Hi, we want a cordless robotic cleaner for above-ground and flat-bottomed in-ground pools of up to about 70 m². It only does the floor, but it has to cover it, not run up and down one line. It should run 1.8 hours on a charge, draw no more than 24 W, and be charged again within five hours. It must pick up sand down to 0.2 mm and hold at least a litre of dirt. It works at 3 m depth (IP68), in chlorinated water at 28 °C and in full sun. A child in the pool mustn't be able to get a finger to anything that spins.

We sell online only, about 50,000 a year, and this is a cheap product, so cost leads nearly every choice. It travels by ordinary parcel in a carton of at most 420 x 400 x 220 mm with its battery inside, so the pack has to stay under 100 Wh. Most returns in this trade are for water in the electrics, or come from people who can't get the dirt out. Emptying must need no tools. Dry, it should weigh under 4 kg. People lift it out by hand while it's full of water, so count on a 90 N pull, and it should drain in about 15 seconds without dropping the dirt back into the pool.

The maker is a plastics moulder with a hand assembly line. They have no two-material presses. The line runs on seasonal staff with screwdrivers, so anything that can go in the wrong way round sooner or later will.

# The design

## What the brief comes down to

- **Energy:** 24 W for 1.8 h is 43 Wh.
- **Pressure:** 3 m of water is 29 kPa on every seal.
- **Lifting:** 90 N on the handle. The robot weighs 33 N dry, so about 5.8 litres of water must drain out.
- **Leaks:** every hole into the dry space is a possible return, so I count holes before parts.

## Moving and sucking with the fewest wet shafts

| Choice | Option | At the brief's limits | Result |
|---|---|---|---|
| Drive | Driven wheels and a pump | Three motors, three sealed shafts | Too many seals |
| | One pump, powered diverter | Two motors, two sealed shafts, plus a vane | Saves nothing |
| | Two pumps, jets fore and aft | Two motors, two sealed shafts, free wheels | Chosen |
| Filter | Canister, 120 mm across, 100 high | π × 120 × 100 = 380 cm² of mesh, in the pumps' place | Loses |
| | Flat ring round the dry pod | About 550 cm², dirt falls below it | Chosen |
| Pack | Three cells of 2 Ah | 2 Ah / 2 A = 1.0 h | Too short |
| | Six cells, 11.1 V, 4 Ah | 4 Ah / 2 A = 2.0 h, 44 Wh | Chosen |

Water enters two floor slots, lifts two non-return flaps, leaves its dirt in the lower shell and rises through the screen. One pump throws it out of the front or the rear, and the jet pushes the robot. At a wall the controller changes pumps. The idle outlet's flap is sucked shut, so the running pump can't draw water past the filter.

## Pump, motor and jet

A 50 mm propeller sits directly on each motor shaft, with just over 1 mm of tip clearance. I estimate 39 mN·m at 2,500 rpm for 80 L/min. The 540-size brushed motor is rated 40 mN·m at 2,900 rpm on 12 V, so it suits an 11.1 V pack without gears. The controller holds it to 2 A running and 3 A at a start, and caps the pack's output at 24 W.

The outlet has 16 slots, about 9 cm² in all. Thrust is 1.33 kg/s × 1.48 m/s = 2.0 N. The slots are about 5 mm wide, which stops the 5.6 mm child's test finger.

Each motor loses about 12 W while running, 6 W on average as they take turns. Through its bare face alone the 3 mm lid would be some 19 K/W. A 2 mm aluminium plate spreads the heat over half the lid, which brings the lid to 2.1 K/W. With paste and water film I estimate 3.6 K/W, so 50 °C in a 28 °C pool.

## Covering the floor without a steering motor

Four free 38 mm wheels stand in a diamond. The rear one hangs 1.5 mm higher, so the robot rocks on its side wheels. Nose first it runs on the front wheel, which leads its kingpin by 26 mm and so swings to one side. A click spring limits that to 3°: 104 / tan 3° gives a 2 m radius. The owner can set 10° or 20° for small pools. Tail first it should tip onto the rear wheel and run straight, so the way back differs from the way out.

Six steel plates, 0.6 kg in all, keep it down. They weigh 5 N under water and the whole robot about 4 N, so without them it would float.

## Keeping the pod dry

Everything electrical sits in one tub under one lid. Without two-material presses the seals are separate pieces. A 3 mm cord in a 2.3 mm groove is squeezed by 23%, and 14 screws stand outside it. The other openings are two shaft seals, a silicone mat under the button, a charge socket and two water electrodes. The electrodes stop the pumps in air. Magnetic couplings would remove the shaft seals but add magnets and bearings, too much for a cheap product.

## Lifting, draining, emptying

The handle's feet hook under the upper shell with barbs undercut by 10°, so the load draws them in. With the grip taken as a simple beam, 90 N × 131 mm / 4 over a section of about 430 mm³ gives 7 MPa, low for ASA, which yields at about 45 MPa.

The lower shell hangs on four latches, at most 23 N each if they share. Their hooks follow an arc about the pivot, so this pull doesn't open them. Two rubber-flapped drains give about 18 cm² of opening, each under its own 180 µm screen.

## Pieces at 50,000 a year

| Pieces | Material | Process and what it asks |
|---|---|---|
| Shells, handle and cover, outlet flaps, button, ballast covers | ASA, for the sun | Injection moulded; draft; slides at the upper shell's outlets |
| Tub, lid, battery cradle | ABS V0, round the cells | Injection moulded; tub fed at its floor, to keep weld lines away from the seal |
| Pump ducts | ABS | Injection moulded; one slide for the elbow |
| Wheels, fork, latches, inlet flaps, impellers, seal caps | Acetal, for wet bearings and springs | Injection moulded |
| Filter frame, drain screens | PP-GF30 | Moulded onto die-cut polyester mesh |
| Brush backs | PP | Injection moulded; slides for the bristle groove |
| Lens | PC | Injection moulded; gate far from the window |
| Button mat, drain valves, socket cap | Silicone | Pressed; small undercuts strip out |
| Motor plates | Aluminium 5052-H32 | Stamped, tumbled free of burrs |
| Ballast | Zinc-plated steel | Blanked |
| Gasket, battery pads | Foam | Die cut |
| Circuit boards | FR4 | Etched and reflowed |

Bought: motors, battery pack, shaft seals, O-rings, socket, pins, bristle strips and screws. Of the 46 tapping screws, 38 are one size, 2.9 x 9.5.

## Leads, assembly and service

All leads stay inside the pod, whose nose reaches under the button. They end in keyed plugs on the main board.

1. Fit shaft seals, button, mat, lens and motors to the lid.
2. Fit electrodes, socket, pack and main board to the tub; plug in, close and pressure-test at 48 kPa, 1.6 times the working load.
3. Add impellers and ducts, screw the pod into the upper shell and snap on the outlet flaps.
4. Glue in the ballast, weld its covers on, and fit screens, flaps, wheels and brushes to the lower shell.
5. Lay in the filter, put the cover on, then snap on the latches and close them.

The owner pushes in the handle; a rib in each slot lets it in one way only. To empty the robot, the owner opens four latches, lifts the cover with the pod, and takes out the filter.

## Check against the brief

| Target | Verdict |
|---|---|
| Covers 70 m² | To be tested. At an expected 15 m/min, two 87 mm slots sweep about 280 m² in 1.8 h |
| 1.8 h | Met with a new pack: 2.0 h at 2 A. A tenth of capacity lost uses up the margin, so to keep 1.8 h as it ages the pack needs cells of 2.5 Ah instead of 2 Ah |
| 24 W | Met: 22 W while running at 11.1 V. A full pack at 12.6 V would give 25 W, and a start at 3 A would take 33 W for a moment, so the controller caps the pack's output at 24 W in both cases; whether the pumps still start against stiff seals is to be tested |
| Charged in 5 h | Met: 4 Ah / 1.8 A = 2.2 h, plus the taper |
| 0.2 mm sand | Held by the 0.18 mm mesh; pick-up from the floor to be tested. The filter's hole leaves 0.5 mm round its peg, shut only by the frame lying on the peg's post; whether suction lifts it there is to be tested too |
| 1 litre of dirt | To be tested: about 1.4 L by estimate |
| 3 m, IP68, 28 °C water | To be tested, with the motors' heat |
| Chlorine, sun | To be tested. Acetal is the doubtful one under shock dosing |
| Child's finger | Met for the propellers, with the shells open too. A child can undo the latches under water, where the electrodes let the pumps run, and a bare intake would be a gap of 14 mm under each duct. So each seal cap spreads into a fixed guard with 5 mm slots, 4.7 mm below the duct, and the 5.6 mm test finger passes neither. About 19 cm² stays open to the water; the guard's cost in flow has to be measured. The wheels spin too and can be touched. No motor drives them, but the brief makes no exception, so this stays open: the buyer has to say whether free wheels may be bare or need guards |
| Carton | Met for the body: 342 x 330 x 170 mm leaves 25 mm above and below. Packing, with the handle loose beside it, to be drop-tested |
| Pack under 100 Wh | Met: 44 Wh |
| Under 4 kg | Met: 3.4 kg |
| 90 N lift | Grip met at 7 MPa against about 45 MPa; barbs and latches to be tested |
| Drains in 15 s | To be tested, with dirt on the screens: about 10 s by estimate. Not all the dirt is kept in yet: four 2 mm air vents over the wheels open below the filter and need mesh |
| No tools | Met; latch pull of about 20 N to be tested |
| Nothing fits the wrong way round | Missed for the outlet flaps: they also snap on back to front, then stand about 2 mm off the wall and let the running pump draw water past the filter. Before release they need unequal pins, like the inlet flaps. Missed too for the main board and the battery pack, which also go in turned half round, and for the button board and its mat, which also go in upside down. Each needs an off-centre screw or stop. Met for the rest: handle and plugs are keyed. Left plain, the filter, the drain screens, the inlet flaps, the seal caps and the shaft seals would go in upside down, and the pump ducts back to front. The pressure test can catch only the shaft seals, and not surely, as a sprung lip may hold 48 kPa from behind. So the inlet flaps have unequal pins, of 3 and 2.2 mm. The filter and the screens each fit over a peg off both centre lines, and upside down a bar lands on it. The ducts' legs stand 3 mm behind the shaft, so back to front they miss their posts by 6 mm. A ring beneath each seal cap enters only the open side of its seal. With the seal upside down the cap stands 1.4 mm high, 0.6 mm of which is free, and lifts the impeller by 0.8 mm; with the cap upside down it is 1.6 mm. The impeller's clip has only 0.2 mm of play, so it doesn't go on |
| Low cost | Not costed: moulds, bought parts and hand assembly have to be priced at 50,000 a year before release |

The weak spots are my own trades. The shaft seals and the motors' brushes wear, and they limit the pod's life; a run to failure in chlorinated water has to show how long that is. With its handle fitted the robot is 210 mm high, so a return barely fits its carton unless the barbs are pressed free from inside. The changing path relies on the jet tipping the robot, which only a pool will prove.

design.py (build123d, millimetres) builds the pieces and their assembly, and ends with product, the parts list, where each made piece names the folder of its shop programs. Its other words: bodies: what moves as one, the first standing still; joins: how the copies of a body hold; joints: a tree, each at 0 in the pose drawn; after: joints that move first; holds_by: the pair that keeps a setting, or hand, or load; stops: copies that meet at the end of a range; rolls: how it runs on the floor; cables: drawn only; order: each copy with the way it comes from, and how far; show: about six seconds of the product at work; comes_out: pulls right out; along: threaded on before the wire is fixed; bends: pressed aside as the other moves; limbs: a latch, tab or flap that bends as part of its piece; yearly: how many are made in a year; spec: the ratings, loads, sizes and flows of such a product; drives: what moves each axis. Part 1 of 3:

FILE: design.py
"""Cordless jet-driven pool cleaner: two shells, a flat filter, a sealed pod with two propeller pumps, four free wheels."""
import math
from functools import cache

from build123d import *


# ---- general
WALL = 3
DRAFT = 1
MID_Y = 9  # middle of the pod; the rear end is the front one turned about it
REAR_DROP = 6  # the rear recess lies this much lower than the front one
SCREW_D, PILOT_D, CLEAR_D, BOSS_D = 2.9, 2.35, 3.3, 6.6  # ST2.9 tapping screws for plastics
SHORT, USUAL, LONG = 8, 9.5, 16  # their lengths
WASHER_D, WASHER_T = 9, 0.8  # ISO 7093 M3

# ---- skin: the right half of each crease, from the nose to the tail
SEAM = [(0, -162, 54), (41, -159, 54), (75, -149, 55), (101, -131, 60), (123, -108, 70), (143, -77, 81), (157, -43, 87),
        (164, -6, 88), (164.5, 27, 86), (157.5, 64, 80), (139, 108, 68), (108, 149, 58), (58, 174, 54), (0, 180, 54)]
CHEEK = [(0, -156, 83), (36, -154, 84), (66, -144, 87), (91, -127, 90), (100, -110, 101), (108, -80, 120), (118, -45, 130),
         (126, -7, 131), (126, 30, 129), (117, 76, 119), (104, 119, 100), (86, 150, 86), (47, 169, 80), (0, 174, 79)]
SHOULDER = [(0, -146, 96), (30, -144, 96), (57, -140, 97), (69, -128, 99), (75, -110, 110), (82, -85, 121), (92, -50, 127),
            (101, -8, 127), (104, 28, 125), (97, 73, 116), (83, 115, 104), (67, 146, 93), (38, 160, 91), (0, 163, 91)]
RISER = [(0, -141, 100), (28, -139, 100), (51, -135, 102), (57, -123, 111), (61, -106, 122), (67, -80, 134), (75, -48, 140),
         (81, -8, 139), (81, 26, 136), (77, 70, 129), (68, 110, 115), (56, 141, 100), (33, 153, 96), (0, 156, 96)]
TERRACE = [(0, -136, 105), (25, -135, 105), (44, -131, 107), (50, -119, 117), (55, -103, 127), (61, -78, 139), (70, -46, 146),
           (76, -8, 147), (77, 25, 146), (72, 69, 138), (62, 107, 123), (50, 136, 105), (29, 147, 101), (0, 150, 101)]
RIDGE = [(0, -124, 118), (17, -123, 119), (31, -121, 121), (36, -112, 128), (39, -99, 138), (43, -74, 148), (49, -44, 151),
         (54, -8, 152), (56, 24, 150), (51, 66, 145), (43, 101, 132), (35, 124, 117), (20, 135, 110), (0, 137, 110)]
PATCHES = (2, 4, 8, 10, 16, 18, 22, 24)  # points of a whole crease at which its patches meet
BAND_H, BAND_LEAN, BAND_LOW = 10.5, 1.6, 3.5  # the belt above the seam, and the narrow one below it
CHEEK_BULGE = 0.035  # of its width
PANEL = [(50.5, -77), (56, -43), (62, -5), (63.5, 25), (61, 60), (53, 95.5)]  # raised top panel, at PANEL_Z
PANEL_Z, PANEL_DRAFT = 150, 4
CROWN = [(-85, 158.5, 128), (-40, 167.5, 185), (5, 169.5, 215), (55, 164.5, 185), (105, 150.5, 125)]  # its arcs: y, z at the middle, radius
CROWN_Z = max(z for _, z, _ in CROWN)
BELLY_Z, GATE_PAD = 9, 12  # the pad takes the sprue
FLANK_LEAN = (13, 14, 15, 15, 14, 11, 9, 7, 7, 9, 12, 14, 14, 13)  # lower shell, at each point of the seam: its straight lean,
FLANK_FULL = (2.5, 2.4, 2, 2, 2, 2.5, 3, 3.5, 3.5, 3.5, 3, 2.7, 2.5, 2.5)  # how full the bilge is,
FLANK_TUCK = (40, 39, 35, 29, 27, 29, 33, 35, 33, 29, 29, 34, 38, 40)  # and how far in the flat belly begins
LAND, LIP_H, LIP_PLAY = 1.5, 2.5, 0.25  # lip and rebate at the seam
VENTS = [(0, -52, 2), (0, 7, 2), (0, 69, 2), (120.5, 4.5, 2), (-120.5, 4.5, 2), (109.5, -91, 3), (-109.5, -91, 3)]  # x, y, diameter

# ---- outlet recess, flap and button
WALL_Y, DECK_Z, WALL_LEAN, DECK_SLOPE = -80, 103, 4, 6.5  # the corner where the outlet wall meets the deck
RECESS_HALF, RECESS_TAPER, RECESS_R = 50.5, 10.5, 7
OUTLET_W, OUTLET_Z0, OUTLET_Z1, GUARD_SLOTS, GUARD_ROWS, GUARD_BAR = 54, 120, 145, 8, 2, 2  # 5 mm slots stop the 5.6 mm child's finger of IEC 61032
HINGE_Z, HINGE_OUT, HOOK_X, HOOK_W, HOOK_R, HOOK_TIP = 153.8, 2.8, 11.2, 6.4, 3.9, 3
FLAP_W, FLAP_H, FLAP_ARCH, FLAP_T, FLAP_R, FLAP_GAP = 63, 36, 2.5, 3.4, 4.5, 1.8
FLAP_PIN_D, FLAP_LUG_W, FLAP_LUG_R, FLAP_STEP, FLAP_OPEN = 3, 4.2, 2.4, 1.2, 80
BEZEL_Y, BEZEL_A, BEZEL_B, BEZEL_PROUD = -115, 21, 16.5, 1.2
KEY_A, KEY_B, KEY_EDGE, LENS_EDGE, KEY_PROUD = 18, 13.5, -0.3, 2.9, 2.4  # button and lens share one oval, cut at these y

# ---- handle, drawn in its raked plane: x across, u up the legs from the lowest hole
RAKE, HANDLE_Y, HANDLE_Z, HANDLE_DEPTH = 24, 23.6, 151.8, 27
GRIP_U0, GRIP_U1, GRIP_IN, GRIP_OUT, GRIP_R_IN, GRIP_R_OUT, LEG_SPLAY = 53, 64, 65.6, 70.6, 18, 28, 18.6
NOTCH_U, SHANK_X, CROTCH_Z = -5.5, 91, 122
HANDLE_WALL, COVER_T = 2.3, 2
HOLE_D, HOLE_X, HOLE_PITCH, HOLES = 2, 88, 4, 12
FIN = [(83.5, 23.5), (116.3, 2), (124, -24.4), (101, -29)]
PAD_ARC = [(1.2, 47), (7, 41), (11.3, 32), (12.8, 23)]  # raised pad on each leg: depth behind the front face, u
FIN_T, FIN_R, FIN_BLEND = 2.6, 8, 1.5
FOOT_X0, FOOT_X1, FOOT_Y0, FOOT_Y1, FOOT_Z, FOOT_FLOOR, LEAF_T = 94.6, 102.4, 11, 41, 107, 2.5, 2.4
BARB, BARB_HOOK, BARB_LEAD = 2, 10, 7  # the barb is hooked by this angle, so the robot's weight draws it in
FOOT_KEY, FOOT_KEY_H = 6, 12  # a rib behind the outer leaf lets the handle in one way round only

# ---- latches: x, y, z of the pivot, turn about z, and the seam's lowest and highest z across the pocket
LATCHES = {"front": (0, -151.3, 74, 0, 53.8, 54.2), "right": (153.5, 0, 97, 90, 86.5, 88.2),
           "rear": (0, 169.3, 74, 180, 53.8, 54.2), "left": (-153.5, 0, 97, 270, 86.5, 88.2)}
LATCH_W, LATCH_T, LATCH_OPEN, EAR_R, EAR_T, LATCH_PIN_D, LATCH_PIN_L = 33.4, 2.3, 60, 3.3, 2.4, 2.5, 34
LATCH_FACE = [(-5.9, 5), (-7.5, -9), (-9.5, -20.5), (-7, -32)]  # top, crease, belly and foot, from the pivot
POCKET_HALF, POCKET_BACK, FINGER_BACK, LEDGE_OUT, LEDGE_T = 17.7, 3.7, 2, 4.3, 2.1
CATCH_R, PRONG_L, FLOOR_OUT, SILL = 29.2, 5.3, 4.1, 0.3  # the shells meet behind each latch, SILL above the seam
DETENT, DETENT_L, DETENT_Y0, DETENT_Y1, NIB_L = 0.8, 13, -2.45, 1.4, 3  # the finger that keeps a latch shut, against a pull of about 20 N
STAY_W, STAY_T, STAY_Y, STAY_Z, STAY_ROOT = 6, 1.2, -3.2, 2.95, -5.5  # the leaf in its pocket that keeps it open

# ---- running gear
WHEEL_D, WHEEL_W, HUB_W, AXLE_D, AXLE_L = 38, 14, 17.6, 4, 26
AXLE_Z, AXLE_NECK = WHEEL_D / 2, AXLE_D - 0.35
JAW_X, JAW_Y, JAW_T, JAW_ROOT, JAW_TIP, JAW_SLIT, JAW_R = 10.9, 1.65, 3.8, 9, -2.6, 1.1, 0.5  # the sprung jaw at each end of an axle, from the axle's middle
WELL_W, WELL_L, WELL_Z, WELL_VENT = 18.2, 43, 41, 2  # the vent lets the air out of a well's roof
FRONT_Y, SWIVEL_R, SWIVEL_Z = -120, 26.5, 43  # the front wheel and its round well
# It rocks on the side wheels: nose first it steers by the front wheel with the rear one clear, tail first the jet tips it onto the rear one and it runs straight
REAR_LIFT = 1.5
FIXED_WHEELS = {"right": (125, -16, AXLE_Z), "left": (-125, -16, AXLE_Z), "rear": (0, 136, AXLE_Z + REAR_LIFT)}
WHEELS = {"front": (0, FRONT_Y, AXLE_Z), **FIXED_WHEELS}
# The front wheel is a castor with its kingpin behind it. A sprung nib on its fork clicks between pins: as delivered it swings by 3 degrees,
# a curve of 2 m radius; for small pools the owner sets it to 10 or 20 degrees
CLICK_R, CLICK_NIB, CLICK_PIN, CLICK_BITE, CLICK_T, CLICK_SLOT, CLICK_TURNS = 36, 2.4, 3, 0.8, 1.3, 1.2, (-14, -6, 6, 14)
TRAIL, SWIVEL_TURN, KINGPIN_D, SLEEVE_D, END_PLAY = 26, 20, 7.6, 12, 0.3
FORK_W, FORK_NOSE, FORK_BACK, FORK_Z, FORK_ROOF, FORK_TOP, FORK_TAPER = 24.4, 9, 3, 14.5, 39.5, 42, 3.5
KINGPIN_Y, CLICK_ROOT = FRONT_Y + TRAIL, WELL_W / 2 - 0.5

# ---- inlets and brushes at the front left, turned about the middle for the rear right
INLET_Y, MOUTH_X0, THROAT_X0, INLET_X1, MOUTH_W, THROAT_W = -92, -112.5, -104, -26, 17, 14.6
NOZZLE_Z, RAMP_X, NOZZLE_RAMP, MOUTH_Z, SEAT_Z = 8.4, -109, 45, 21, 26  # the nozzle's outer end slopes up from RAMP_X
RIM_Z, RIM_STEP = 7.6, 1.2  # the stepped rim under it
VALVE_Y, VALVE_Z, VALVE_T, VALVE_OPEN, VALVE_LUGS, VALVE_TAIL = -105.5, 28, 2, 60, (-85.5, -44.5), 6
VALVE_PINS = (FLAP_PIN_D, 2.2)  # unequal, so that a flap goes in one way up
BRUSH_X, BRUSH_Y, BRUSH_L, BRUSH_W, BRUSH_H, BRUSH_Z = -47, -78, 128, 4.4, 9, 14.5
PEG_X, PEG_H, PEG_T, PEG_W, PEG_CATCH, PEG_SWING = 49, 13, 2.6, 3, 6.5, 1.6  # the last: room for a peg to bend outward
TUFTS, TUFT_PITCH, SPINE_W, SPINE_H, SPINE_SUNK, SPINE_BARB = 31, 3.85, 2, 3, 1, 0.3
BARBS_X = [(k - 10.5) * TUFT_PITCH for k in (0, 4, 8, 13, 17, 21)]

# ---- screened drains, which empty it in about 10 s, and ballast
FLOOR_Z = BELLY_Z + WALL
DRAIN_AT, DRAIN_L, DRAIN_W, DRAIN_R, DRAIN_BAR = (62, -88), 58, 30, 6, 3
DRAIN_T, SCREEN_T, STUD_D, STUD_BOSS_D, STUD_PITCH = 1.2, 2, 4, 8, 28
SCREEN_PEG, SCREEN_PEG_D = (STUD_PITCH / 2, 9.5), 2.4  # upside down, a screen lands on it with a bar
BALLAST_X, BALLAST_Y = 84.5, -23  # under water it weighs about 4 N, which acts just ahead of the side wheels
BALLAST_W, BALLAST_L, BALLAST_T, BALLAST_STACK = 30, 85, 5, 3  # steel plates, bedded in glue in a pocket that shuts the water out
BALLAST_PLAY, BALLAST_WALL, BALLAST_COVER, BALLAST_SPIGOT = 0.6, 2.4, 2, 1.3
DIRECTOR_H, DIRECTOR_TIP = 0.4, 0.1  # the energy director under the cover, a ridge of 90 degrees
BALLAST_TOP = FLOOR_Z + BALLAST_STACK * BALLAST_T + BALLAST_SPIGOT + 0.2

# ---- filter
FOAM_W, FOAM_T, FOAM_GAP = 3.4, 3, 2.1  # the gasket between its inner rim and the pod's shoulder
LEDGE_Z, LEDGE_W, LEDGE_WALL, FILTER_H, FILTER_RIM, FILTER_PLAY, MESH_T = 47, 1.8, 2.5, 5, 4.2, 0.4, 0.2
FILTER_Z, MESH_Z, MESH_IN = LEDGE_Z + FILTER_H, LEDGE_Z + 1.4, 1.5  # the mesh is buried in the rim, and the bars lie behind it in the flow
FILTER_BARS, FILTER_BAR_W = (4, 32, 56, 77, 103, 124, 148), 3.6  # they run out from the middle at these angles
FILTER_PEG, FILTER_PEG_D = (89, 64.6), 3  # passes through the bar at 32 degrees; upside down, the filter lands on it with the one at 148
HOLD_DOWNS = (1, 3, 5, 6, 9, 10, 11, 12)  # points of the seam at which a rib of the upper shell keeps the filter down

# ---- pod and pumps
POD_X, POD_Y, POD_R, POD_Z, POD_FLOOR = 56, 74, 22, 12, 16  # the deep part, outside at the shoulder; under and over its floor
SHOULDER_Z, NOSE_Z, LID_Z = FILTER_Z + FOAM_GAP, 64, 83
LID_TOP = LID_Z + WALL
TRAY_X, TRAY_Y, TRAY_R, NOSE_X, NOSE_Y, NOSE_R = 59, 75, 14, 32, -135, 10  # the mouth of the tub, inside
CORD_D, CORD_AT, GROOVE_W, GROOVE_H, FLANGE_W, FLANGE_T, SPIGOT_H = 3, 3.5, 3.9, 2.3, 7.2, 4.4, 7
EARS = [(30, -141.8, -65), (40.6, -108, 0), (42, -76, -45), (67.6, -42, 0), (67.6, 9, 0), (67.6, 60, 0), (33, 92.6, 90)]  # lid screws: x, y, the way the ear points
HANGERS = [(45, -94, 0), (44, 100, 90)]  # screws from the lid into the upper shell
PUMP_Y = 51  # each motor from the middle
MOTOR_D, MOTOR_L, MOTOR_BOSS_D, MOTOR_BOSS_H, MOTOR_HOLES, SHAFT_D, SHAFT_L, SHAFT_FLAT = 35.8, 50, 13, 4.5, 25, 3.175, 32, 2.7  # 540 can
# Each motor loses 6 W on average. Its plate carries that through the lid into the pumped water at about 3.6 K/W: 50 C in a pool of 28 C
PLATE_T, PLATE_INSET, PLATE_SCREWS = 2, 2.6, [(24, 0), (30, 32)]  # the screws from the shaft, on each side
MOTOR_Z = LID_Z - PLATE_T
SHIELD_X, SHIELD_Y, SHIELD_T, SHIELD_Z = 21, 29.5, 2.4, 56  # walls round each motor, which part it from the pack
SEAL_D, SEAL_H, SEAL_Z, SEAL_GRIP, SEAL_BOSS_D = 10, 5, 87.5, 0.2, 15
CAP_Z, CAP_T, CAP_SCREWS = 93.3, 2, 23
INTAKE_R, INTAKE_SLOT, INTAKE_POST = 28, 5, 25  # the cap's slotted rim guards the pump's intake, and rests on posts this far from the shaft
CAP_RING = 1.6  # enters only the open side of the seal
HUB_Z, HUB_H, HUB_D, HUB_SKIRT = 99.5, 11, 10, 3.6  # the skirt ends close over the seal cap, to keep hair off the shaft
CLIP_Z, CLIP_GROOVE, CLIP_D, CLIP_T = HUB_Z + HUB_H + 0.2, 2.3, 6, 0.6  # DIN 6799
IMPELLER_D, BLADES, BLADE_Z, BLADE_ARC, BLADE_RISE, BLADE_T = 50, 4, 2.6, 62, 5.5, 2.2
SHROUD_Z, SHROUD_D, DUCT_Z0, DUCT_Z1, DUCT_WALL, LEG_X, LEG_Z = 100, 52, 114, 145, 2.4, 36.5, 94
LEG_BACK = 3  # a duct's legs stand this far behind the shaft, so that it goes on one way round
PACK_X, PACK_Y, PACK_H, PACK_Z, CELL_D, PAD_T = 69, 56, 38, 18, 18.6, 2  # six 18650 cells lying along x
CRADLE_T, CRADLE_W, CRADLE_FOOT_X, CRADLE_FOOT_Z = 2.5, 54, 46, 24
BOARD_L, BOARD_W, BOARD_T, BOARD_Z, BOARD_HOLES = 84, 54, 1.6, 66, (56, 42)
KEYBOARD_L, KEYBOARD_Y0, KEYBOARD_Y1, KEY_SCREWS = 52, -18, 33, (40, 28)  # button board, from the middle of the bezel
MAT_T, BEAD_W, BEAD_H, BEAD_SQUEEZE, DIAPHRAGM_D, PIP_D = 1, 1.2, 2.1, 0.5, 8, 4
LENS_PLATE, LENS_PLATE_T, LENS_LEGS = (48, 34.6), 2.5, 8
SWITCH_Y, SWITCH_H, SWITCH_GAP, KEY_TRAVEL, LAMP_X, LAMP_Y = -6.5, 5, 0.4, 1.6, 6, 7.5
CLAMP_Z = LID_Z - BEAD_H + BEAD_SQUEEZE
KEY_Z, KEYBOARD_Z = CLAMP_Z + MAT_T + KEY_TRAVEL, CLAMP_Z - LENS_LEGS - BOARD_T
SOCKET_AT, SOCKET_WELL_D, SOCKET_Z, GASKET_T = (-35, 62), 22, 20, 0.8  # 5.5 x 2.1 barrel socket, M12 x 1
BOOT_W, BOOT_L, BOOT_Z = 12, 27, 14.5  # the charger's angled plug lies in this channel, so the robot is charged on its wheels
TETHER_L, TETHER_T = 34, 2  # the cap's strap
TETHER_AT = (SOCKET_AT[0] + TETHER_L, SOCKET_AT[1])
ELECTRODES, ELECTRODE_L, RING_D, RING_CORD, RING_GROOVE, RING_SEAT = [(29, -51), (42, -36)], 12, 7, 1.5, 2, 1.1  # the O-rings are squeezed by 27%
PLUGS = {"battery": (36, 8), "charger": (-36, 6.75), "front motor": (-15, -21), "rear motor": (15, 21), "water": (36, -9), "button": (-36, -8)}  # on the main board
PLUG_H, KEY_PLUG_Y = 7, 29.5  # the second on the button board
LEAD_Z = MOTOR_Z - 1.5  # the leads arch over from their plugs under the motor plates

UP = (Align.CENTER, Align.CENTER, Align.MIN)
DOWN = (Align.CENTER, Align.CENTER, Align.MAX)
HALF_TURN = Location((0, 2 * MID_Y, 0), (0, 0, 180))
BOTH = (Location(), HALF_TURN)
ENDS = (Location(), Location((0, REAR_DROP * math.tan(math.radians(WALL_LEAN)), -REAR_DROP)) * HALF_TURN)


def tan(degrees):
    return math.tan(math.radians(degrees))


def wall_y(z):
    return WALL_Y + (z - DECK_Z) * tan(WALL_LEAN)


def deck_z(y):
    return DECK_Z + (y - WALL_Y) * tan(DECK_SLOPE)


def deck(rise):
    return Plane((0, WALL_Y, DECK_Z + rise), x_dir=(1, 0, 0), z_dir=(0, -tan(DECK_SLOPE), 1))


def latch_place(name):
    x, y, z, turn = LATCHES[name][:4]
    return Location((x, y, z), (0, 0, turn))


def mirrored(spots):
    return [(side * x, y) for x, y, *_ in spots for side in (1, -1)]


def grid(size, at=(0, 0)):
    return [(at[0] + i * size[0] / 2, at[1] + j * size[1] / 2) for i in (-1, 1) for j in (-1, 1)]


CLICK_Y = CLICK_T / 2 - TRAIL - FORK_NOSE + ((FORK_ROOF + FORK_TOP) / 2 - FORK_Z) * tan(FORK_TAPER)  # the middle of the fork's spring
HINGE = Location((0, wall_y(HINGE_Z) - HINGE_OUT / math.cos(math.radians(WALL_LEAN)), HINGE_Z), (-WALL_LEAN, 0, 0))
PUMPS = [place * Location((0, MID_Y - PUMP_Y, 0)) for place in BOTH]
BALLASTS = [Location((side * BALLAST_X, BALLAST_Y, 0)) for side in (1, -1)]
DRAINS = [place * Location((*DRAIN_AT, 0)) for place in BOTH]


# ---------------------------------------------------------------- moulded features
def drafted(sketch, z0, z1, angle=DRAFT):
    """A sketch set at z0 and extruded to z1, where it is smaller by its draft."""
    with BuildPart() as part:
        extrude(Pos(0, 0, z0) * sketch, amount=abs(z1 - z0), dir=(0, 0, z1 - z0))
        if angle:
            sides = part.faces().filter_by(lambda f: abs(f.normal_at().Z) < 0.5)
            draft(sides, Plane((0, 0, z0), z_dir=(0, 0, z1 - z0)), angle)
    return part.part


def block(w, l, z0, z1, at=(0, 0), r=0, draft=DRAFT):
    """A drafted block, w x l at z0 and smaller toward z1."""
    with BuildSketch() as plan:
        with Locations(at):
            RectangleRounded(w, l, r) if r else Rectangle(w, l)
    return drafted(plan.sketch, z0, z1, draft)


def post(d, z0, z1, at=(0, 0), draft=DRAFT):
    """A round boss or pin, d across at z0 and smaller toward z1."""
    plane = Plane((*at, z0), x_dir=(0.6, 0.8, 0), z_dir=(0, 0, z1 - z0))
    h = abs(z1 - z0)
    return Solid.make_cone(d / 2, d / 2 - h * tan(draft), h, plane) if draft else Solid.make_cylinder(d / 2, h, plane)


def pilots(spots, z0, z1, d=PILOT_D, draft=0):
    return [post(d, z0, z1, at, draft) for at in spots]


def across(outline, x0, x1):
    """A polygon in y and z, drawn along x."""
    with BuildPart() as part:
        with BuildSketch(Plane.YZ.offset(x0)):
            Polygon(*outline, align=None)
        extrude(amount=x1 - x0, dir=(1, 0, 0))
    return part.part


def keyhole(bore, neck, reach, x0, x1):
    """Snap seat for a pin along x: a bore, a neck narrower than the pin, and a lead-in that opens toward +z."""
    tip = math.sqrt(bore**2 - neck**2) / 2 + 0.4
    mouth = bore / 2 + 0.1
    side = [(neck / 2, 0), (neck / 2, tip), (mouth, tip + 1.2), (mouth + (reach - tip) * tan(DRAFT), max(reach, tip + 1.5))]
    with BuildPart() as part:
        add(across(side + [(-y, z) for y, z in side[::-1]], x0, x1))
        with BuildSketch(Plane.YZ.offset(x0)):
            Circle(bore / 2)
        extrude(amount=x1 - x0)
    return part.part


def clip(bore, neck, r, depth, slit, x, t):
    """An upright lug at x whose two prongs, parted by a slit, snap over a pin that comes from above."""
    with BuildPart() as lug:
        add(block(t + 2 * depth * tan(0.7), 2 * (r + depth * tan(0.7)), -depth, r - 0.3, (x, 0), draft=0.7))
        chamfer(lug.faces().sort_by(Axis.Z)[-1].edges().filter_by(Axis.X), r / 2 - 0.35)
        add([keyhole(bore, neck, r + 1, x - t, x + t), block(2 * t, bore / 2, 0, -slit, (x, 0), draft=0.7)], mode=Mode.SUBTRACT)
    return lug.part


# ---------------------------------------------------------------- lofted skins
def whole(half):
    """A closed crease from its right half, clockwise from the tail."""
    return [Vector(p) for p in half[::-1]] + [Vector(-x, y, z) for x, y, z in half[1:-1]]


def along(points, i):
    return (points[(i + 1) % len(points)] - points[i - 1]).normalized()


@cache
def inward(i):
    way = along(whole(SEAM), i)
    return Vector(way.Y, -way.X, 0).normalized()


def station(i):
    return abs(len(SEAM) - 1 - i)


def seam(inset=0.0, rise=0.0):
    return [p + inward(i) * inset + Vector(0, 0, rise) for i, p in enumerate(whole(SEAM))]


def level(points, z):
    return [Vector(p.X, p.Y, z) for p in points]


def ring(points):
    """A smooth closed curve through the points, in lengths that give the skin its patches."""
    at = lambda i: points[i % len(points)]
    way = lambda i: (at(i + 1) - at(i - 1)) * (2 / 3) - (at(i + 2) - at(i - 2)) / 12
    return Wire([Edge.make_spline([at(i) for i in range(a, b + 1)], [way(a), way(b)], parameters=list(range(b - a + 1)), scale=False)
                 for a, b in zip(PATCHES, [*PATCHES[1:], PATCHES[0] + len(points)])])


def ruled(rings):
    return list(zip(rings, rings[1:]))


def hull(runs):
    """A solid lofted through closed curves: smooth within each run, creased between runs, flat at both ends."""
    faces = [face for run in runs for face in Shell.make_loft([ring(r) for r in run], ruled=len(run) == 2).faces()]
    return Solid(Shell([*faces, Face(ring(runs[0][0])), Face(ring(runs[-1][-1]))])).fix()


def skirt(edge, z, reach=8):
    """Curves that carry a rim out past the skin and on to the height z."""
    far = [p - inward(i) * reach for i, p in enumerate(edge)]
    return [edge, far, level(far, z)]


def creases(depth):
    """The upper shell's curves from the belt to the crown, at a depth under the skin."""
    belt, cheek = seam(BAND_LEAN, BAND_H), whole(CHEEK)
    bulge = [(a + b) / 2 - along(belt, i).cross(b - a) * CHEEK_BULGE for i, (a, b) in enumerate(zip(belt, cheek))]
    crown = [Vector(0.4 * x, 0.3 * y, CROWN_Z - 12) for x, y, _ in whole(RIDGE)]
    rings = [seam(), belt, bulge, cheek, whole(SHOULDER), whole(RISER), whole(TERRACE), whole(RIDGE), crown]
    sunk = []
    for below, this, above in zip(rings, rings[1:], rings[2:]):
        normals = [(along(this, i).cross(p - below[i]).normalized(), along(this, i).cross(above[i] - p).normalized()) for i, p in enumerate(this)]
        sunk.append([p + (a + b) * (depth / (1 + a.dot(b))) for p, (a, b) in zip(this, normals)])
    return [*sunk, level(crown, CROWN_Z - 12 - depth)]


def top_panel(depth):
    with BuildPart() as panel:
        for z in (PANEL_Z - 35, PANEL_Z + 25):
            less = depth + (z - PANEL_Z) * tan(PANEL_DRAFT)
            right = [(x - less, y + less * ((k == 0) - (k == len(PANEL) - 1))) for k, (x, y) in enumerate(PANEL)]
            left = [(-x, y) for x, y in right]
            with BuildSketch(Plane.XY.offset(z)) as outline:
                with BuildLine():
                    Spline(right, tangents=[(0.15, 1), (-0.3, 1)])
                    Line(right[-1], left[-1])
                    Spline(left[::-1], tangents=[(-0.3, -1), (0.15, -1)])
                    Line(left[0], right[0])
                make_face()
                fillet(outline.vertices(), 2.5)
        loft(ruled=True)
        for y, z, r in CROWN:
            half = max(PANEL)[0] + 5
            edge = z - r + math.sqrt((r - depth) ** 2 - half**2)
            with BuildSketch(Plane.XZ.offset(-y)):
                with BuildLine():
                    ThreePointArc((half, edge), (0, z - depth), (-half, edge))
                    Polyline((-half, edge), (-half, DECK_Z), (half, DECK_Z), (half, edge))
                make_face()
        loft(mode=Mode.INTERSECT)
    return panel.part


def recess(depth):
    """The room over the front deck."""
    top, reach = CROWN_Z + 5, 105
    more = depth + (top - DECK_Z) * tan(WALL_LEAN)
    back, half = WALL_Y + more, RECESS_HALF + more * (1 + tan(RECESS_TAPER))
    front = half - reach * tan(RECESS_TAPER)
    with BuildSketch() as plan:
        Polygon((half, back), (-half, back), (-front, back - reach), (front, back - reach), align=None)
        fillet(plan.vertices().group_by(Axis.Y)[-1], RECESS_R + more)
    with BuildPart() as room:
        add(drafted(plan.sketch, top, 80, WALL_LEAN))
        split(bisect_by=deck(-depth))
        fillet(room.faces().filter_by(deck(0)).sort_by(Axis.Z)[0].edges().filter_by(lambda e: e.center().Y > -150), 1.2 + depth)
    return room.part


def latch_stay(floor):
    """A leaf before the pin. The latch's face presses it back on its way open, and comes to rest on its tip."""
    with BuildPart() as stay:
        add(block(STAY_W, STAY_T + 2 * (STAY_Z - floor + 1) * tan(0.6), floor - 1, STAY_Z, (0, STAY_Y), draft=0.6))
        fillet(stay.faces().sort_by(Axis.Z)[-1].edges().filter_by(Axis.X), STAY_T / 2 - 0.05)
        if floor < -2 * PRONG_L:  # a tall one is tied to the back wall, up to its root
            add(block(2.4, POCKET_BACK + 1 - STAY_Y, floor - 1, STAY_ROOT, (0, (POCKET_BACK + 1 + STAY_Y) / 2), draft=0.6))
    return stay.part


def latch_pocket(name, depth):
    """The pocket of a latch in the upper shell, from its pivot. Outside the edge of its floor it is open downward."""
    z, high = LATCHES[name][2], LATCHES[name][5]
    floor, top = high + SILL + WALL - z, 45
    more = depth + top * tan(DRAFT)
    with BuildPart() as pocket:
        add(block(2 * (POCKET_HALF + more), 40, top, floor - depth - (0 if depth else 12), (0, POCKET_BACK + more - 20), 1 + more))
        if not depth:
            with Locations((0, 10 - FLOOR_OUT, floor)):
                Box(50, 20, 20, align=DOWN, mode=Mode.SUBTRACT)
            add(latch_stay(floor), mode=Mode.SUBTRACT)
            for x in (side * (LATCH_W / 2 - EAR_T - 2.5) for side in (1, -1)):
                add(clip(LATCH_PIN_D, LATCH_PIN_D - 0.5, 2.6, 1 - floor, PRONG_L, x, 4), mode=Mode.SUBTRACT)
                if floor < -2 * PRONG_L:  # a tall lug is tied to the back wall, below its prongs
                    add(block(2.9, 4, floor - 1, -PRONG_L, (x, POCKET_BACK + 0.3), draft=0.6), mode=Mode.SUBTRACT)
    return latch_place(name) * pocket.part


def handle_socket(depth):
    """The right-hand slot for the handle. The foot stands on the floor of its outer half, and hooks under its inner wall."""
    x, y, top = (FOOT_X0 + FOOT_X1) / 2, (FOOT_Y0 + FOOT_Y1) / 2, 140
    more = 2 * (depth + 0.15 + (top - FOOT_Z) * tan(0.6))
    with BuildPart() as socket:
        add(block(FOOT_X1 - FOOT_X0 + more, FOOT_Y1 - FOOT_Y0 + more, top, FOOT_Z - (min(depth, FOOT_FLOOR) if depth else 4), (x, y), draft=0.6))
        if depth:
            with Locations(Location((FOOT_X0, y, FOOT_Z - FOOT_FLOOR), (0, BARB_HOOK, 0))):
                Box(20, 50, 10, align=DOWN, mode=Mode.SUBTRACT)
        else:
            with Locations((FOOT_X1, y, FOOT_Z)):
                Box(2 * LEAF_T, 50, 10, align=DOWN, mode=Mode.SUBTRACT)
            add(block(2 * LEAF_T - 0.6, 2, FOOT_Z - 1, FOOT_Z + FOOT_KEY_H, (FOOT_X1, FOOT_Y1 - FOOT_KEY + 1.5), draft=0.6), mode=Mode.SUBTRACT)
    return socket.part


def dome(depth, rim):
    """All that lies under the upper shell's skin at a depth; rim: the curves from a flat bottom up to the belt."""
    belt, bulge, *rest = creases(depth)
    with BuildPart() as body:
        add(hull([*ruled([*rim, belt]), (belt, bulge, rest[0]), *ruled(rest)]))
        add(top_panel(depth))
        room, socket = recess(depth), handle_socket(depth)
        add([*(end * room for end in ENDS), socket, socket.mirror(Plane.YZ)], mode=Mode.SUBTRACT)
        add([latch_pocket(name, depth) for name in LATCHES], mode=Mode.SUBTRACT)
    return body.part


def tuck(i, z):
    """How far the lower shell's skin stands inside point i of the seam at the height z."""
    k = station(i)
    down = min(1 - (z - BELLY_Z) / (SEAM[k][2] - BAND_LOW - BELLY_Z), 1)
    return 0.3 + FLANK_LEAN[k] * down + (FLANK_TUCK[k] - FLANK_LEAN[k]) * (1 - math.sqrt(1 - down ** FLANK_FULL[k]))


def waterline(inset, z=LEDGE_Z):
    """The lower shell's outline at the filter's ledge, drawn in by inset and set at the height z."""
    return level([p + inward(i) * (tuck(i, LEDGE_Z) + inset) for i, p in enumerate(seam())], z)


def flank(depth, top=None):
    """Curves of the lower shell from the belly up to its belt (or to the height top), at a depth under the skin."""
    rings = []
    for share in (0, 0.025, 0.09, 0.2, 0.36, 0.56, 0.78, 1):
        points = []
        for i, p in enumerate(seam()):
            z = BELLY_Z + share * ((top or p.Z - BAND_LOW) - BELLY_Z)
            slope = math.atan2(tuck(i, z - 0.05) - tuck(i, z), 0.05) if share else math.pi / 2
            points.append(Vector(p.X, p.Y, z + depth * math.sin(slope)) + inward(i) * (tuck(i, z) + depth * math.cos(slope)))
        rings.append(points)
    return rings


def recess_plan(name, depth, z=0):
    """The outline of the recess under a latch at the height z, grown by a depth."""
    x, y, pivot, turn = LATCHES[name][:4]
    more = depth + (pivot - CATCH_R - z) * tan(DRAFT)
    with BuildSketch() as plan:
        with Locations(Location((x, y), turn) * Pos(0, FINGER_BACK + more - 20)):
            RectangleRounded(2 * (POCKET_HALF + more), 40, 1 + more)
    return plan.sketch


def finger_recess(name, depth):
    """The recess under a latch in the lower shell, with the ledge that the latch hooks under."""
    _, _, z, _, low, high = LATCHES[name]
    if depth:
        return drafted(recess_plan(name, min(depth, LEDGE_WALL)), 0, min(high - WALL + depth, low - 0.2))
    roof, inner = high - WALL - z, LEDGE_T - LEDGE_OUT
    lean = (roof + CATCH_R) * tan(0.7)
    foot = [*((y, -math.sqrt(CATCH_R**2 - y**2)) for y in (-LEDGE_OUT, inner - DETENT)), (inner, 0.2 + DETENT - CATCH_R)]  # ramped for the detent
    with BuildPart() as room:
        add(drafted(recess_plan(name, 0), 0, high + 10))
        add(latch_place(name) * across([*foot, (inner + lean, roof), (9, roof), (9, roof + 20), (-LEDGE_OUT - lean - 0.25, roof + 20)], -30, 30), mode=Mode.SUBTRACT)
    return room.part


def sills():
    """The tops of the recesses' walls, on which the floors of the latch pockets close."""
    with BuildPart() as tops:
        add([drafted(recess_plan(name, LEDGE_WALL, low - 1), low - 1, high + SILL) for name, (*_, low, high) in LATCHES.items()])
        add(hull(ruled([level(seam(LAND + 0.9), z) for z in (40, 100)])), mode=Mode.INTERSECT)
    return tops.part


def jaw_pocket(depth, bottom):
    """The room round an axle's jaws, grown by a depth."""
    more = 2 * (JAW_SLIT + depth + (JAW_ROOT - bottom) * tan(0.7))
    return block(2 * JAW_X + more, JAW_T + more, bottom, JAW_ROOT + depth, (0, JAW_Y + JAW_T / 2), 0.6 * depth, 0.7)


def axle_seat(depth, bottom):
    """The blind slots for an axle, round the axle; with a depth, the boss that holds them.
    Each slot's roof and walls bear the axle. On the +y side a jaw is cut free, which springs aside as the axle snaps in."""
    if depth:
        return block(AXLE_L + 0.4 + 2 * depth + 0.6, AXLE_D + 0.6 + 2 * depth + 0.6, bottom, AXLE_D / 2 + depth, r=0.6 * depth) + jaw_pocket(depth, bottom)
    with BuildPart() as seat:
        add(block(2 * AXLE_L, AXLE_D / 2 + 0.6 - 2 * bottom * tan(DRAFT), bottom, AXLE_D / 4, (0, AXLE_D / 4)))  # beside the jaw, this side has no lip
        add(jaw_pocket(0, bottom))
        add(block(2 * JAW_X, JAW_T, JAW_ROOT, JAW_TIP, (0, JAW_Y + JAW_T / 2), draft=0.7), mode=Mode.SUBTRACT)
        fillet(seat.faces().sort_by(Axis.Z)[-1].edges(), JAW_R)
        add(Rot(180, 0, 0) * keyhole(AXLE_D, AXLE_NECK, -bottom, -AXLE_L, AXLE_L))
        add(block(AXLE_L + 0.4 - 2 * bottom * tan(0.7), 6 * AXLE_D, bottom, 2 * JAW_ROOT, draft=0.7), mode=Mode.INTERSECT)
    return seat.part


def wheel_well(depth):
    more = 2 * (depth + AXLE_Z * tan(DRAFT))
    with BuildPart() as well:
        add(block(WELL_W + more, WELL_L + more, -AXLE_Z, WELL_Z - AXLE_Z + depth))
        fillet(well.faces().sort_by(Axis.Z)[-1].edges().filter_by(Axis.X), 15 + depth)
        add(axle_seat(depth, -AXLE_Z + 1))
        if depth == WALL:  # the boss is blended into the well's walls
            fillet(well.edges(Select.NEW).filter_by_position(Axis.Z, 2 - AXLE_Z, WELL_Z), WALL / 3)
    return well.part


def swivel_well(depth):
    """The front wheel's well, from the kingpin, which hangs from its roof."""
    with BuildPart() as well:
        add(post(2 * (SWIVEL_R + depth + 0.4), 0, SWIVEL_Z + depth, (0, -TRAIL)))
        add(block(FORK_W + 5.6 + 2 * depth, 20 + 2 * depth, 0, SWIVEL_Z + depth, r=5 + depth))
        if not depth:
            add(post(KINGPIN_D, SWIVEL_Z, FORK_Z - END_PLAY, draft=0.6), mode=Mode.SUBTRACT)
            add(block(2.6, 8, SWIVEL_Z, FORK_Z - 2, (0, SLEEVE_D / 2 + 4.3), draft=0.6), mode=Mode.SUBTRACT)  # backs the sleeve against a knock
            cheek = FORK_W / 2 - (SWIVEL_Z - FORK_Z) * tan(0.8)
            for side in (1, -1):  # the stops for the fork's cheeks
                add(Rot(0, 0, side * SWIVEL_TURN) * block(16, 2.6, SWIVEL_Z, SWIVEL_Z - 6, (side * (cheek + 8), -20), draft=0.8), mode=Mode.SUBTRACT)
            pin = post(CLICK_PIN, SWIVEL_Z, FORK_ROOF - 1, (0, CLICK_BITE - CLICK_R - (CLICK_NIB + CLICK_PIN) / 2), 0.6)
            add([Rot(0, 0, turn) * pin for turn in CLICK_TURNS], mode=Mode.SUBTRACT)
    return Pos(0, KINGPIN_Y) * well.part


def slot(x0, x1, w, z0, z1):
    return block(x1 - x0, w, z0, z1, ((x0 + x1) / 2, INLET_Y), w / 2 - 0.5)


def inlet(depth):
    """The front inlet's mouth and throat, and the channel for its brush."""
    top = BRUSH_Z + BRUSH_H
    with BuildPart() as way:
        add(slot(MOUTH_X0 - depth, INLET_X1 + 1 + depth, MOUTH_W + 2 * depth + 0.4, 0, MOUTH_Z + depth))
        add(slot(THROAT_X0 - depth, INLET_X1 + depth, THROAT_W + 2 * depth, MOUTH_Z - 1, SEAT_Z - (WALL - depth) / 4 if depth else SEAT_Z + 1))
        add(block(BRUSH_L + 1.6 + 2 * depth, BRUSH_W + 1.2 + 2 * depth, 0, top + min(depth, 2.2), (BRUSH_X, BRUSH_Y), 0.5 + depth, 0.8))
    return way.part


def pod_opening(depth):
    more = depth + 1 + LEDGE_Z * tan(0.7)
    return block(2 * (POD_X + more), 2 * (POD_Y + more), 0, LEDGE_Z - (WALL - depth) / 4 if depth else LEDGE_Z + 1, (0, MID_Y), POD_R + more, 0.7)


def hollows(depth):
    """All that is sunk into the lower shell from outside, grown by a depth."""
    well, way = wheel_well(depth), inlet(depth)
    return [*(finger_recess(name, depth) for name in LATCHES), *(Pos(at) * well for at in FIXED_WHEELS.values()),
            swivel_well(depth), pod_opening(depth), *(place * way for place in BOTH)]


# ---------------------------------------------------------------- shells
def outlet_slots():
    w, h = (OUTLET_W + GUARD_BAR) / GUARD_SLOTS, (OUTLET_Z1 - OUTLET_Z0 + GUARD_BAR) / GUARD_ROWS
    spots = [(at.position.X, at.position.Y + (OUTLET_Z0 + OUTLET_Z1) / 2) for at in GridLocations(w, h, GUARD_SLOTS, GUARD_ROWS)]
    return [Plane.XZ * block(w - GUARD_BAR + 0.2, h - GUARD_BAR + 0.2, 2 - WALL_Y, -7.5 - WALL_Y, at, 1.2) for at in spots]


def hook_bore(reach):
    """The seat of the flap's pins, from the hinge: they snap in from below."""
    return Rot(180, 0, 0) * keyhole(FLAP_PIN_D + 0.4, FLAP_PIN_D - 0.35, HOOK_R + 0.5, -reach, reach)


def hooks():
    with BuildSketch(Plane.YZ) as side:
        Circle(HOOK_R)
        Polygon((0.3, HOOK_R - 0.1), (0.3, -HOOK_TIP), (HINGE_OUT + 1, -HOOK_TIP - 0.1), (HINGE_OUT + 1, HOOK_R + 0.3), align=None)
        Polygon((-6, -HOOK_TIP + 0.1), (0.4, -HOOK_TIP), (0.4, -6), (-6, -6), align=None, mode=Mode.SUBTRACT)
    with BuildPart() as pair:
        for x in (HOOK_X, -HOOK_X):
            extrude(Pos(x, 0, 0) * side.sketch, amount=HOOK_W / 2, both=True)
        add(hook_bore(HOOK_X + HOOK_W), mode=Mode.SUBTRACT)
    return HINGE * pair.part


def hold_down(k):
    """A T-shaped rib from the wall that reaches down to the filter's rim, on the right-hand side."""
    i = len(SEAM) - 1 - k
    foot, way = waterline(LEDGE_WALL + FILTER_PLAY + 0.4)[i], inward(i)
    top = SEAM[k][2] + 42
    t = 1.6 + 2 * (top - FILTER_Z) * tan(0.5)
    with BuildPart() as rib:
        add([block(9, t, top, FILTER_Z + 0.1, (3.9, 0), draft=0.5), block(t, 13, top, FILTER_Z + 0.1, (1.4, 0), draft=0.5)])
        add(block(22, t - 0.3, top, SEAM[k][2] + LIP_H + 1.5, (-9, 0), draft=0.5))
    return Location((foot.X, foot.Y, 0), (0, 0, math.degrees(math.atan2(way.Y, way.X)))) * rib.part


def bezel(grow, z0, z1):
    with BuildPart() as oval:
        for z in (z0, z1):
            with BuildSketch(Plane((0, BEZEL_Y, z))):
                more = grow + (deck_z(BEZEL_Y) - z) * tan(DRAFT)
                Ellipse(BEZEL_A + more, BEZEL_B + more)
        loft(ruled=True)
    return oval.part


@cache
def make_upper_shell():
    foot = seam(-3 * BAND_LEAN / BAND_H, -3)
    rebate = [*skirt(seam(LAND), 0)[::-1], seam(LAND + 0.4, LIP_H + 0.5), seam(WALL + 0.5, LIP_H + 0.5)]
    with BuildPart() as room:
        add(dome(WALL, rebate))
        ribs = [hold_down(k) for k in HOLD_DOWNS]
        add(ribs + [rib.mirror(Plane.YZ) for rib in ribs], mode=Mode.SUBTRACT)
        tongues = [latch_place(name) * block(2 * POCKET_HALF, 1.3, high + 1 - z, FILTER_Z + 0.1 - z, (0, FINGER_BACK + LEDGE_WALL + 1.1))
                   for name, (_, _, z, _, _, high) in LATCHES.items() if high < FILTER_Z + WALL]  # keep the filter down at the low latches
        add(tongues + [post(BOSS_D + 0.5, DECK_Z - 3, LID_TOP, at) for at in mirrored(HANGERS)], mode=Mode.SUBTRACT)
    with BuildPart() as shell:
        add(dome(0, [level(foot, 40), foot]))
        add(room.part, mode=Mode.SUBTRACT)
        add([end * hooks() for end in ENDS])
        holes = [end * slot for end in ENDS for slot in outlet_slots()] + [bezel(0.3, 90, 110)]
        holes += [post(d, 95, CROWN_Z + 1, (x, y), 0) for x, y, d in VENTS]
        holes += [post(PILOT_D, LID_TOP - 1, (deck_z(y) if y < 0 else deck_z(2 * MID_Y - y) - REAR_DROP) - 2.4, (x, y), 0) for x, y in mirrored(HANGERS)]
        add(holes, mode=Mode.SUBTRACT)
    return shell.part


def valve_stop(floor):
    """The rib on whose slope the tail of an inlet flap lies when the flap is wide open."""
    low, high = [(Pos(0, VALVE_Y, VALVE_Z) * Rot(VALVE_OPEN, 0, 0) * Pos(0, -reach, -VALVE_T)).position for reach in (VALVE_TAIL + 1, VALVE_TAIL / 2)]
    x, back = sum(VALVE_LUGS) / 2, VALVE_Y + 3.6
    with BuildPart() as rib:
        add(across([(low.Y - 0.2, floor), (back, floor), (back, high.Z), (high.Y, high.Z), (low.Y, low.Z)], x - 2, x + 2))
        add(block(2.8, 20, floor, VALVE_Z, (x, VALVE_Y), draft=0.7), mode=Mode.INTERSECT)
    return rib.part


def peg_sockets():
    return [(BRUSH_X + side * (PEG_X + PEG_SWING / 2), BRUSH_Y) for side in (1, -1)]

def inlet_fittings():
    """Lugs and stop for the front inlet's flap, and the sockets for its brush."""
    floor, top = FLOOR_Z - 0.5, BRUSH_Z + BRUSH_H
    with BuildPart() as fittings:
        add([Pos(0, VALVE_Y, VALVE_Z) * clip(d + 0.2, d - 0.6, d / 2 + 1.9, VALVE_Z - floor, 9, x, 3) for x, d in zip(VALVE_LUGS, VALVE_PINS)])
        add(valve_stop(floor))
        add([block(PEG_T + PEG_SWING + 4.3, 7.2, top + 1, top + PEG_CATCH, at, 1.5) for at in peg_sockets()])
    return fittings.part


def peg_holes():
    top = BRUSH_Z + BRUSH_H
    return [block(PEG_T + PEG_SWING + 0.3, PEG_W + 0.6, top - 1, top + PEG_CATCH, at, draft=0.6) for at in peg_sockets()]


def drain_holes(z0, z1):
    """The six openings of a drain, between the bars that back its valve and its screen, and the holes for the valve's studs."""
    with BuildSketch() as holes:
        RectangleRounded(DRAIN_L - 2 * DRAIN_BAR, DRAIN_W - 2 * DRAIN_BAR, DRAIN_R - DRAIN_BAR)
        Rectangle(DRAIN_L, DRAIN_BAR, mode=Mode.SUBTRACT)
        with GridLocations(STUD_PITCH, 0, 2, 1):
            Rectangle(DRAIN_BAR, DRAIN_W, mode=Mode.SUBTRACT)
            Circle(STUD_BOSS_D / 2, mode=Mode.SUBTRACT)
            Circle(STUD_D / 2)
        with Locations(SCREEN_PEG):
            Circle(SCREEN_PEG_D / 2 + 2, mode=Mode.SUBTRACT)
    return drafted(holes.sketch, z0, z1, 0)


def ballast_room(grow, z0, z1, draft):
    more = 2 * (BALLAST_PLAY + grow)
    return block(BALLAST_W + more, BALLAST_L + more, z0, z1, r=1.2 + grow, draft=draft)


@cache
def make_lower_shell():
    skin, lining = flank(0), flank(WALL, LEDGE_Z - 1)
    head = seam(-0.3, BAND_LOW)
    lining[-2:] = [[p + inward(i) * 0.5 for i, p in enumerate(lining[-2])], waterline(LEDGE_WALL + LEDGE_W)]
    lip = [seam(WALL + 0.4), seam(WALL + 0.25, LIP_H), seam(LAND + LIP_PLAY + 0.35, LIP_H), *skirt(seam(LAND + LIP_PLAY), 130)]
    with BuildPart() as room:
        add(hull([lining, *ruled([lining[-1], waterline(LEDGE_WALL), *lip])]))
        add(hollows(WALL), mode=Mode.SUBTRACT)
        add([drafted(recess_plan(name, LEDGE_WALL + LEDGE_W), 0, LEDGE_Z) for name in LATCHES], mode=Mode.SUBTRACT)  # the filter's ledge runs round the recesses
        add(sills(), mode=Mode.SUBTRACT)
        add([place * inlet_fittings() for place in BOTH], mode=Mode.SUBTRACT)
        pocket = ballast_room(BALLAST_WALL, FLOOR_Z - 1, BALLAST_TOP, 0.7) - ballast_room(0, FLOOR_Z - 1, BALLAST_TOP, -0.7)
        add([place * pocket for place in BALLASTS], mode=Mode.SUBTRACT)
        ribs = [block(2, 36, FLOOR_Z - 1, FLOOR_Z + 4, at) for at in ((-62, -124), (54, -126))]
        add([place * rib for place in BOTH for rib in ribs], mode=Mode.SUBTRACT)
        pegs = [place * post(SCREEN_PEG_D, FLOOR_Z - 1, FLOOR_Z + SCREEN_T + 3, SCREEN_PEG) for place in DRAINS]
        pegs += [post(7.6, FLOOR_Z - 1, LEDGE_Z, FILTER_PEG), post(FILTER_PEG_D, LEDGE_Z - 1, FILTER_Z + 3, FILTER_PEG)]
        add(pegs, mode=Mode.SUBTRACT)
    with BuildPart() as nozzle:
        add(slot(MOUTH_X0 - WALL - 0.3, INLET_X1 + WALL + 1.3, MOUTH_W + 2 * WALL + 0.6, SEAT_Z + 4, NOZZLE_Z))
        add(slot(MOUTH_X0 - WALL + RIM_STEP, INLET_X1 + WALL + 1 - RIM_STEP, MOUTH_W + 2 * (WALL - RIM_STEP), NOZZLE_Z, RIM_Z))
        add(block(BRUSH_L + 2 * WALL + 2, BRUSH_W + 2 * WALL + 1.6, BRUSH_Z + BRUSH_H, NOZZLE_Z, (BRUSH_X, BRUSH_Y), WALL + 0.5))
        split(bisect_by=Plane((RAMP_X, INLET_Y, NOZZLE_Z), z_dir=(tan(NOZZLE_RAMP), 0, 1)))
    with BuildPart() as shell:
        add(hull([skin, *ruled([skin[-1], head, level(head, 110)])]))
        add([place * nozzle.part for place in BOTH])
        add(hollows(0), mode=Mode.SUBTRACT)
        add(room.part, mode=Mode.SUBTRACT)
        add([latch_place(name) * block(2 * (POCKET_HALF + WALL + 0.4), 16, high + SILL - z, high + 10 - z, (0, -8), draft=0)
             for name, (_, _, z, _, _, high) in LATCHES.items()], mode=Mode.SUBTRACT)  # the lip drops to the sills
        add(post(GATE_PAD, BELLY_Z + 1, RIM_Z, (BALLAST_X, MID_Y), 20))
        holes = [place * hole for place in BOTH for hole in peg_holes()] + [place * drain_holes(BELLY_Z - 1, FLOOR_Z + 1) for place in DRAINS]
        holes += pilots([at[:2] for at in WHEELS.values()], WELL_Z - 1, SWIVEL_Z + WALL + 0.5, WELL_VENT)
        holes += [post(4, BELLY_Z - 1, LEDGE_Z - 10, FILTER_PEG)]  # cores the filter's peg, against sink marks
        holes += [post(PILOT_D, FORK_Z - 1, FORK_Z + USUAL, (0, KINGPIN_Y), 0), post(3.6, SWIVEL_Z + WALL + 1, FORK_Z + USUAL + 2.5, (0, KINGPIN_Y))]
        add(holes, mode=Mode.SUBTRACT)
    return shell.part


# ---------------------------------------------------------------- handle
def raked(back):
    """The handle's plane, so far behind its front face."""
    return Plane((0, HANDLE_Y + back, HANDLE_Z), x_dir=(1, 0, 0), z_dir=(0, -1, tan(RAKE)))


def up_leg(z):
    return (z - HANDLE_Z) / math.cos(math.radians(RAKE))


def leg_x(u, less=0.0):
    return GRIP_OUT + (GRIP_U1 - u) * tan(LEG_SPLAY) - less / math.cos(math.radians(LEG_SPLAY))


def arch(back, outer, inner, end=None):
    """A section of the handle, thinned from outside and inside. With an end it stops there, above the shanks."""
    inside = lambda u: GRIP_IN + (GRIP_U0 - u) * tan(LEG_SPLAY) + inner / math.cos(math.radians(LEG_SPLAY))
    top, under = GRIP_U1 - outer, GRIP_U0 + inner
    if end is None:
        knee, foot, notch = GRIP_U1 - (FOOT_X1 - GRIP_OUT) / tan(LEG_SPLAY), up_leg(CROTCH_Z) + inner / 2, NOTCH_U + inner
        leg = [(leg_x(knee, outer), knee), (leg_x(knee, outer), foot), (FOOT_X0 + inner, foot), (FOOT_X0 + inner, NOTCH_U - 17),
               (SHANK_X + inner, notch - 4), (SHANK_X + inner - 1.5, notch - 1.5), (inside(notch + 2) + 1.5, notch), (inside(notch + 2), notch + 2)]
    else:
        leg = [(leg_x(end, outer), end), (inside(end), end)]
    right = [(leg_x(top, outer), top), *leg, (inside(under), under)]
    with BuildSketch() as section:
        Polygon(*right[::-1], *[(-x, u) for x, u in right], align=None)
        fillet(section.vertices().group_by(Axis.Y)[-1], GRIP_R_OUT - outer)
        fillet(section.vertices().filter_by(lambda v: abs(v.Y - under) < 0.01), GRIP_R_IN + inner)
    return raked(back) * section.sketch


def raked_loft(*sections):
    """A solid through polygons (depth behind the front face, corners in x and u)."""
    return Solid.make_loft([raked(back) * Wire.make_polygon(corners) for back, corners in sections], ruled=True)


def pad_side(low, front=0.2):
    """The pad on a leg as seen along x: an arc above the fin, and the fin's middle below, down to u = low."""
    side = lambda back, u: (HANDLE_Y + back + u * math.sin(math.radians(RAKE)), HANDLE_Z + u * math.cos(math.radians(RAKE)))
    arc = [side(*p) for p in PAD_ARC]
    with BuildSketch(Plane.YZ.offset(GRIP_IN)) as outline:
        with BuildLine():
            Spline(arc)
            Polyline(arc[-1], side(PAD_ARC[-1][0], low), side(front, low - 0.9), side(front, PAD_ARC[0][1]), arc[0])
        make_face()
    return outline.sketch


def leg_trim():
    """The right leg's fin, the pad that runs up from its root, and the two leaves of its foot."""
    mid, low = HANDLE_DEPTH / 2, FIN[3][1]
    strip = lambda u0, u1, proud: [(leg_x(u0, 1.5), u0), (leg_x(u0, -proud), u0), (leg_x(u1, -proud), u1), (leg_x(u1, 1.5), u1)]
    with BuildSketch() as fin:
        Polygon(*FIN[::-1], align=None)
        fillet(fin.vertices().filter_by(lambda v: abs(v.Y - FIN[1][1]) < 0.01), FIN_R)
    with BuildPart() as wing:
        extrude(pad_side(low), amount=40, dir=(1, 0, 0))
        add(raked_loft((0.5, strip(low - 2, 48, -0.15)), (mid + 1, strip(low - 2, 48, 0.8))), mode=Mode.INTERSECT)
        add(Solid.extrude((raked(mid - FIN_T / 2) * fin.sketch).face(), (0, FIN_T, 0)))
        root = raked(mid - FIN_T / 2).from_local_coords((leg_x(0, -0.6), 0))
        fillet(wing.edges().sort_by_distance(root)[0], FIN_BLEND)
    barb_z, top, back = FOOT_Z - FOOT_FLOOR - 0.4, CROTCH_Z + 1, FOOT_X0 + LEAF_T
    tip_z = barb_z + BARB * tan(BARB_HOOK)
    with BuildSketch() as outer:
        Polygon((FOOT_X1 - LEAF_T, FOOT_Z), (FOOT_X1, FOOT_Z), (FOOT_X1, top), (FOOT_X1 - LEAF_T, top), align=None)
    with BuildSketch() as inner:
        Polygon((FOOT_X0, top), (FOOT_X0, barb_z), (FOOT_X0 - BARB, tip_z), (FOOT_X0 - BARB, tip_z - 1.4), (FOOT_X0 + 0.4, barb_z - BARB_LEAD),
                (back - 0.4, barb_z - BARB_LEAD), (back, barb_z - 2), (back, top), align=None)
    return [wing.part, Plane.XZ * drafted(outer.sketch, -FOOT_Y0, FOOT_KEY - FOOT_Y1, 0.5), Plane.XZ * drafted(inner.sketch, -FOOT_Y0, -FOOT_Y1, 0.5)]


def channel(back, more=0.0):
    """A section of the hollow in grip and legs, which is open to the rear."""
    less = HANDLE_WALL + more + (HANDLE_DEPTH - back) * tan(0.6)
    return arch(back, less + 0.4, less, NOTCH_U + less + 1)


def rear_face(back, end=None):
    return arch(back, back * tan(1.6), back * tan(0.6), end)


def handle_holes():
    spots = [(side * (HOLE_X - k * HOLE_PITCH * math.sin(math.radians(LEG_SPLAY))), k * HOLE_PITCH * math.cos(math.radians(LEG_SPLAY))) for side in (1, -1) for k in range(HOLES)]
    return [Solid.make_cylinder(HOLE_D / 2, HANDLE_WALL + 3, Plane(raked(-1.5).from_local_coords(at), z_dir=(0, 1, 0))) for at in spots]


@cache
def make_handle():
    back = HANDLE_DEPTH - COVER_T
    wedge = lambda g: [(FOOT_X0 + LEAF_T + g, up_leg(CROTCH_Z) - 1), (FOOT_X1 - LEAF_T - g, up_leg(CROTCH_Z) - 1), (98.2 - g, -22), (96.3 + g, -22)]
    with BuildPart() as handle:
        loft([arch(0, 0.9, 0.9), arch(0.3, 0.3, 0.3), arch(1, 0, 0), rear_face(back)], ruled=True)
        split(bisect_by=Plane.XZ.offset(-FOOT_Y0), keep=Keep.BOTTOM)
        trim = leg_trim()
        add(trim + [piece.mirror(Plane.YZ) for piece in trim])
        loft([channel(HANDLE_WALL + 0.5), channel(back + 1)], ruled=True, mode=Mode.SUBTRACT)
        coring = raked_loft((HANDLE_WALL + 1, wedge(0.27)), (back + 1, wedge(0.03)))
        add([coring, coring.mirror(Plane.YZ), *handle_holes()], mode=Mode.SUBTRACT)
    return handle.part


def make_handle_cover():  # solvent-cemented into the back of the handle
    back = HANDLE_DEPTH - COVER_T
    with BuildPart() as cover:
        loft([rear_face(back, NOTCH_U + 2), arch(HANDLE_DEPTH, 0.9, 0.45, NOTCH_U + 2.4)], ruled=True)
        loft([channel(back - 1.5, 0.15), channel(back + 0.5, 0.05)], ruled=True)
    return cover.part


# ---------------------------------------------------------------- flaps and latches
def flap_outline(less):
    half, top, bottom = FLAP_W / 2 - less, -FLAP_GAP - less, -FLAP_GAP - FLAP_H + less
    with BuildSketch() as outline:
        with BuildLine():
            Polyline((-half, top - FLAP_ARCH), (-half, bottom), (half, bottom), (half, top - FLAP_ARCH))
            ThreePointArc((half, top - FLAP_ARCH), (0, top), (-half, top - FLAP_ARCH))
        make_face()
        fillet(outline.vertices(), FLAP_R - less / 2)
    return outline.sketch


def make_outlet_flap():
    """Hangs from its pins, which lie on the x axis; its face is toward -y."""
    lug_x, a, r = HOOK_X + HOOK_W / 2 + 0.3, math.radians(FLAP_OPEN), FLAP_LUG_R
    horn = (HINGE_OUT + FLAP_STEP * math.cos(a)) / math.sin(a)  # meets the wall when the flap is open
    with BuildSketch(Plane.YZ) as lug:
        Polygon((-FLAP_STEP, horn), (-FLAP_STEP, FLAP_STEP + 0.1), (-r, FLAP_STEP), (-r, -6.6), (0.5, -6.8), (r - 0.3, -4), (r - 0.3, 1.6), (0.8, 2.55), align=None)
    with BuildPart() as flap:
        loft([Plane.XZ.offset(out - HINGE_OUT) * flap_outline(less) for out, less in ((0, 0), (1.7, 0.1), (2.6, 1.1), (FLAP_T, 3.6))], ruled=True)
        with Locations(*mirrored([(HOOK_X, 0)])):  # notches for the hooks
            Box(HOOK_W + 0.8, 4 * FLAP_T, 2 * HOOK_R + 0.8, mode=Mode.SUBTRACT)
        for side in (1, -1):
            extrude(Pos(side * lug_x, 0, 0) * lug.sketch, amount=FLAP_LUG_W, dir=(side, 0, 0))
            add(Solid.make_cylinder(FLAP_PIN_D / 2, HOOK_W + 0.9, Plane((side * (lug_x + 0.6), 0, 0), z_dir=(-side, 0, 0))))
    return flap.part
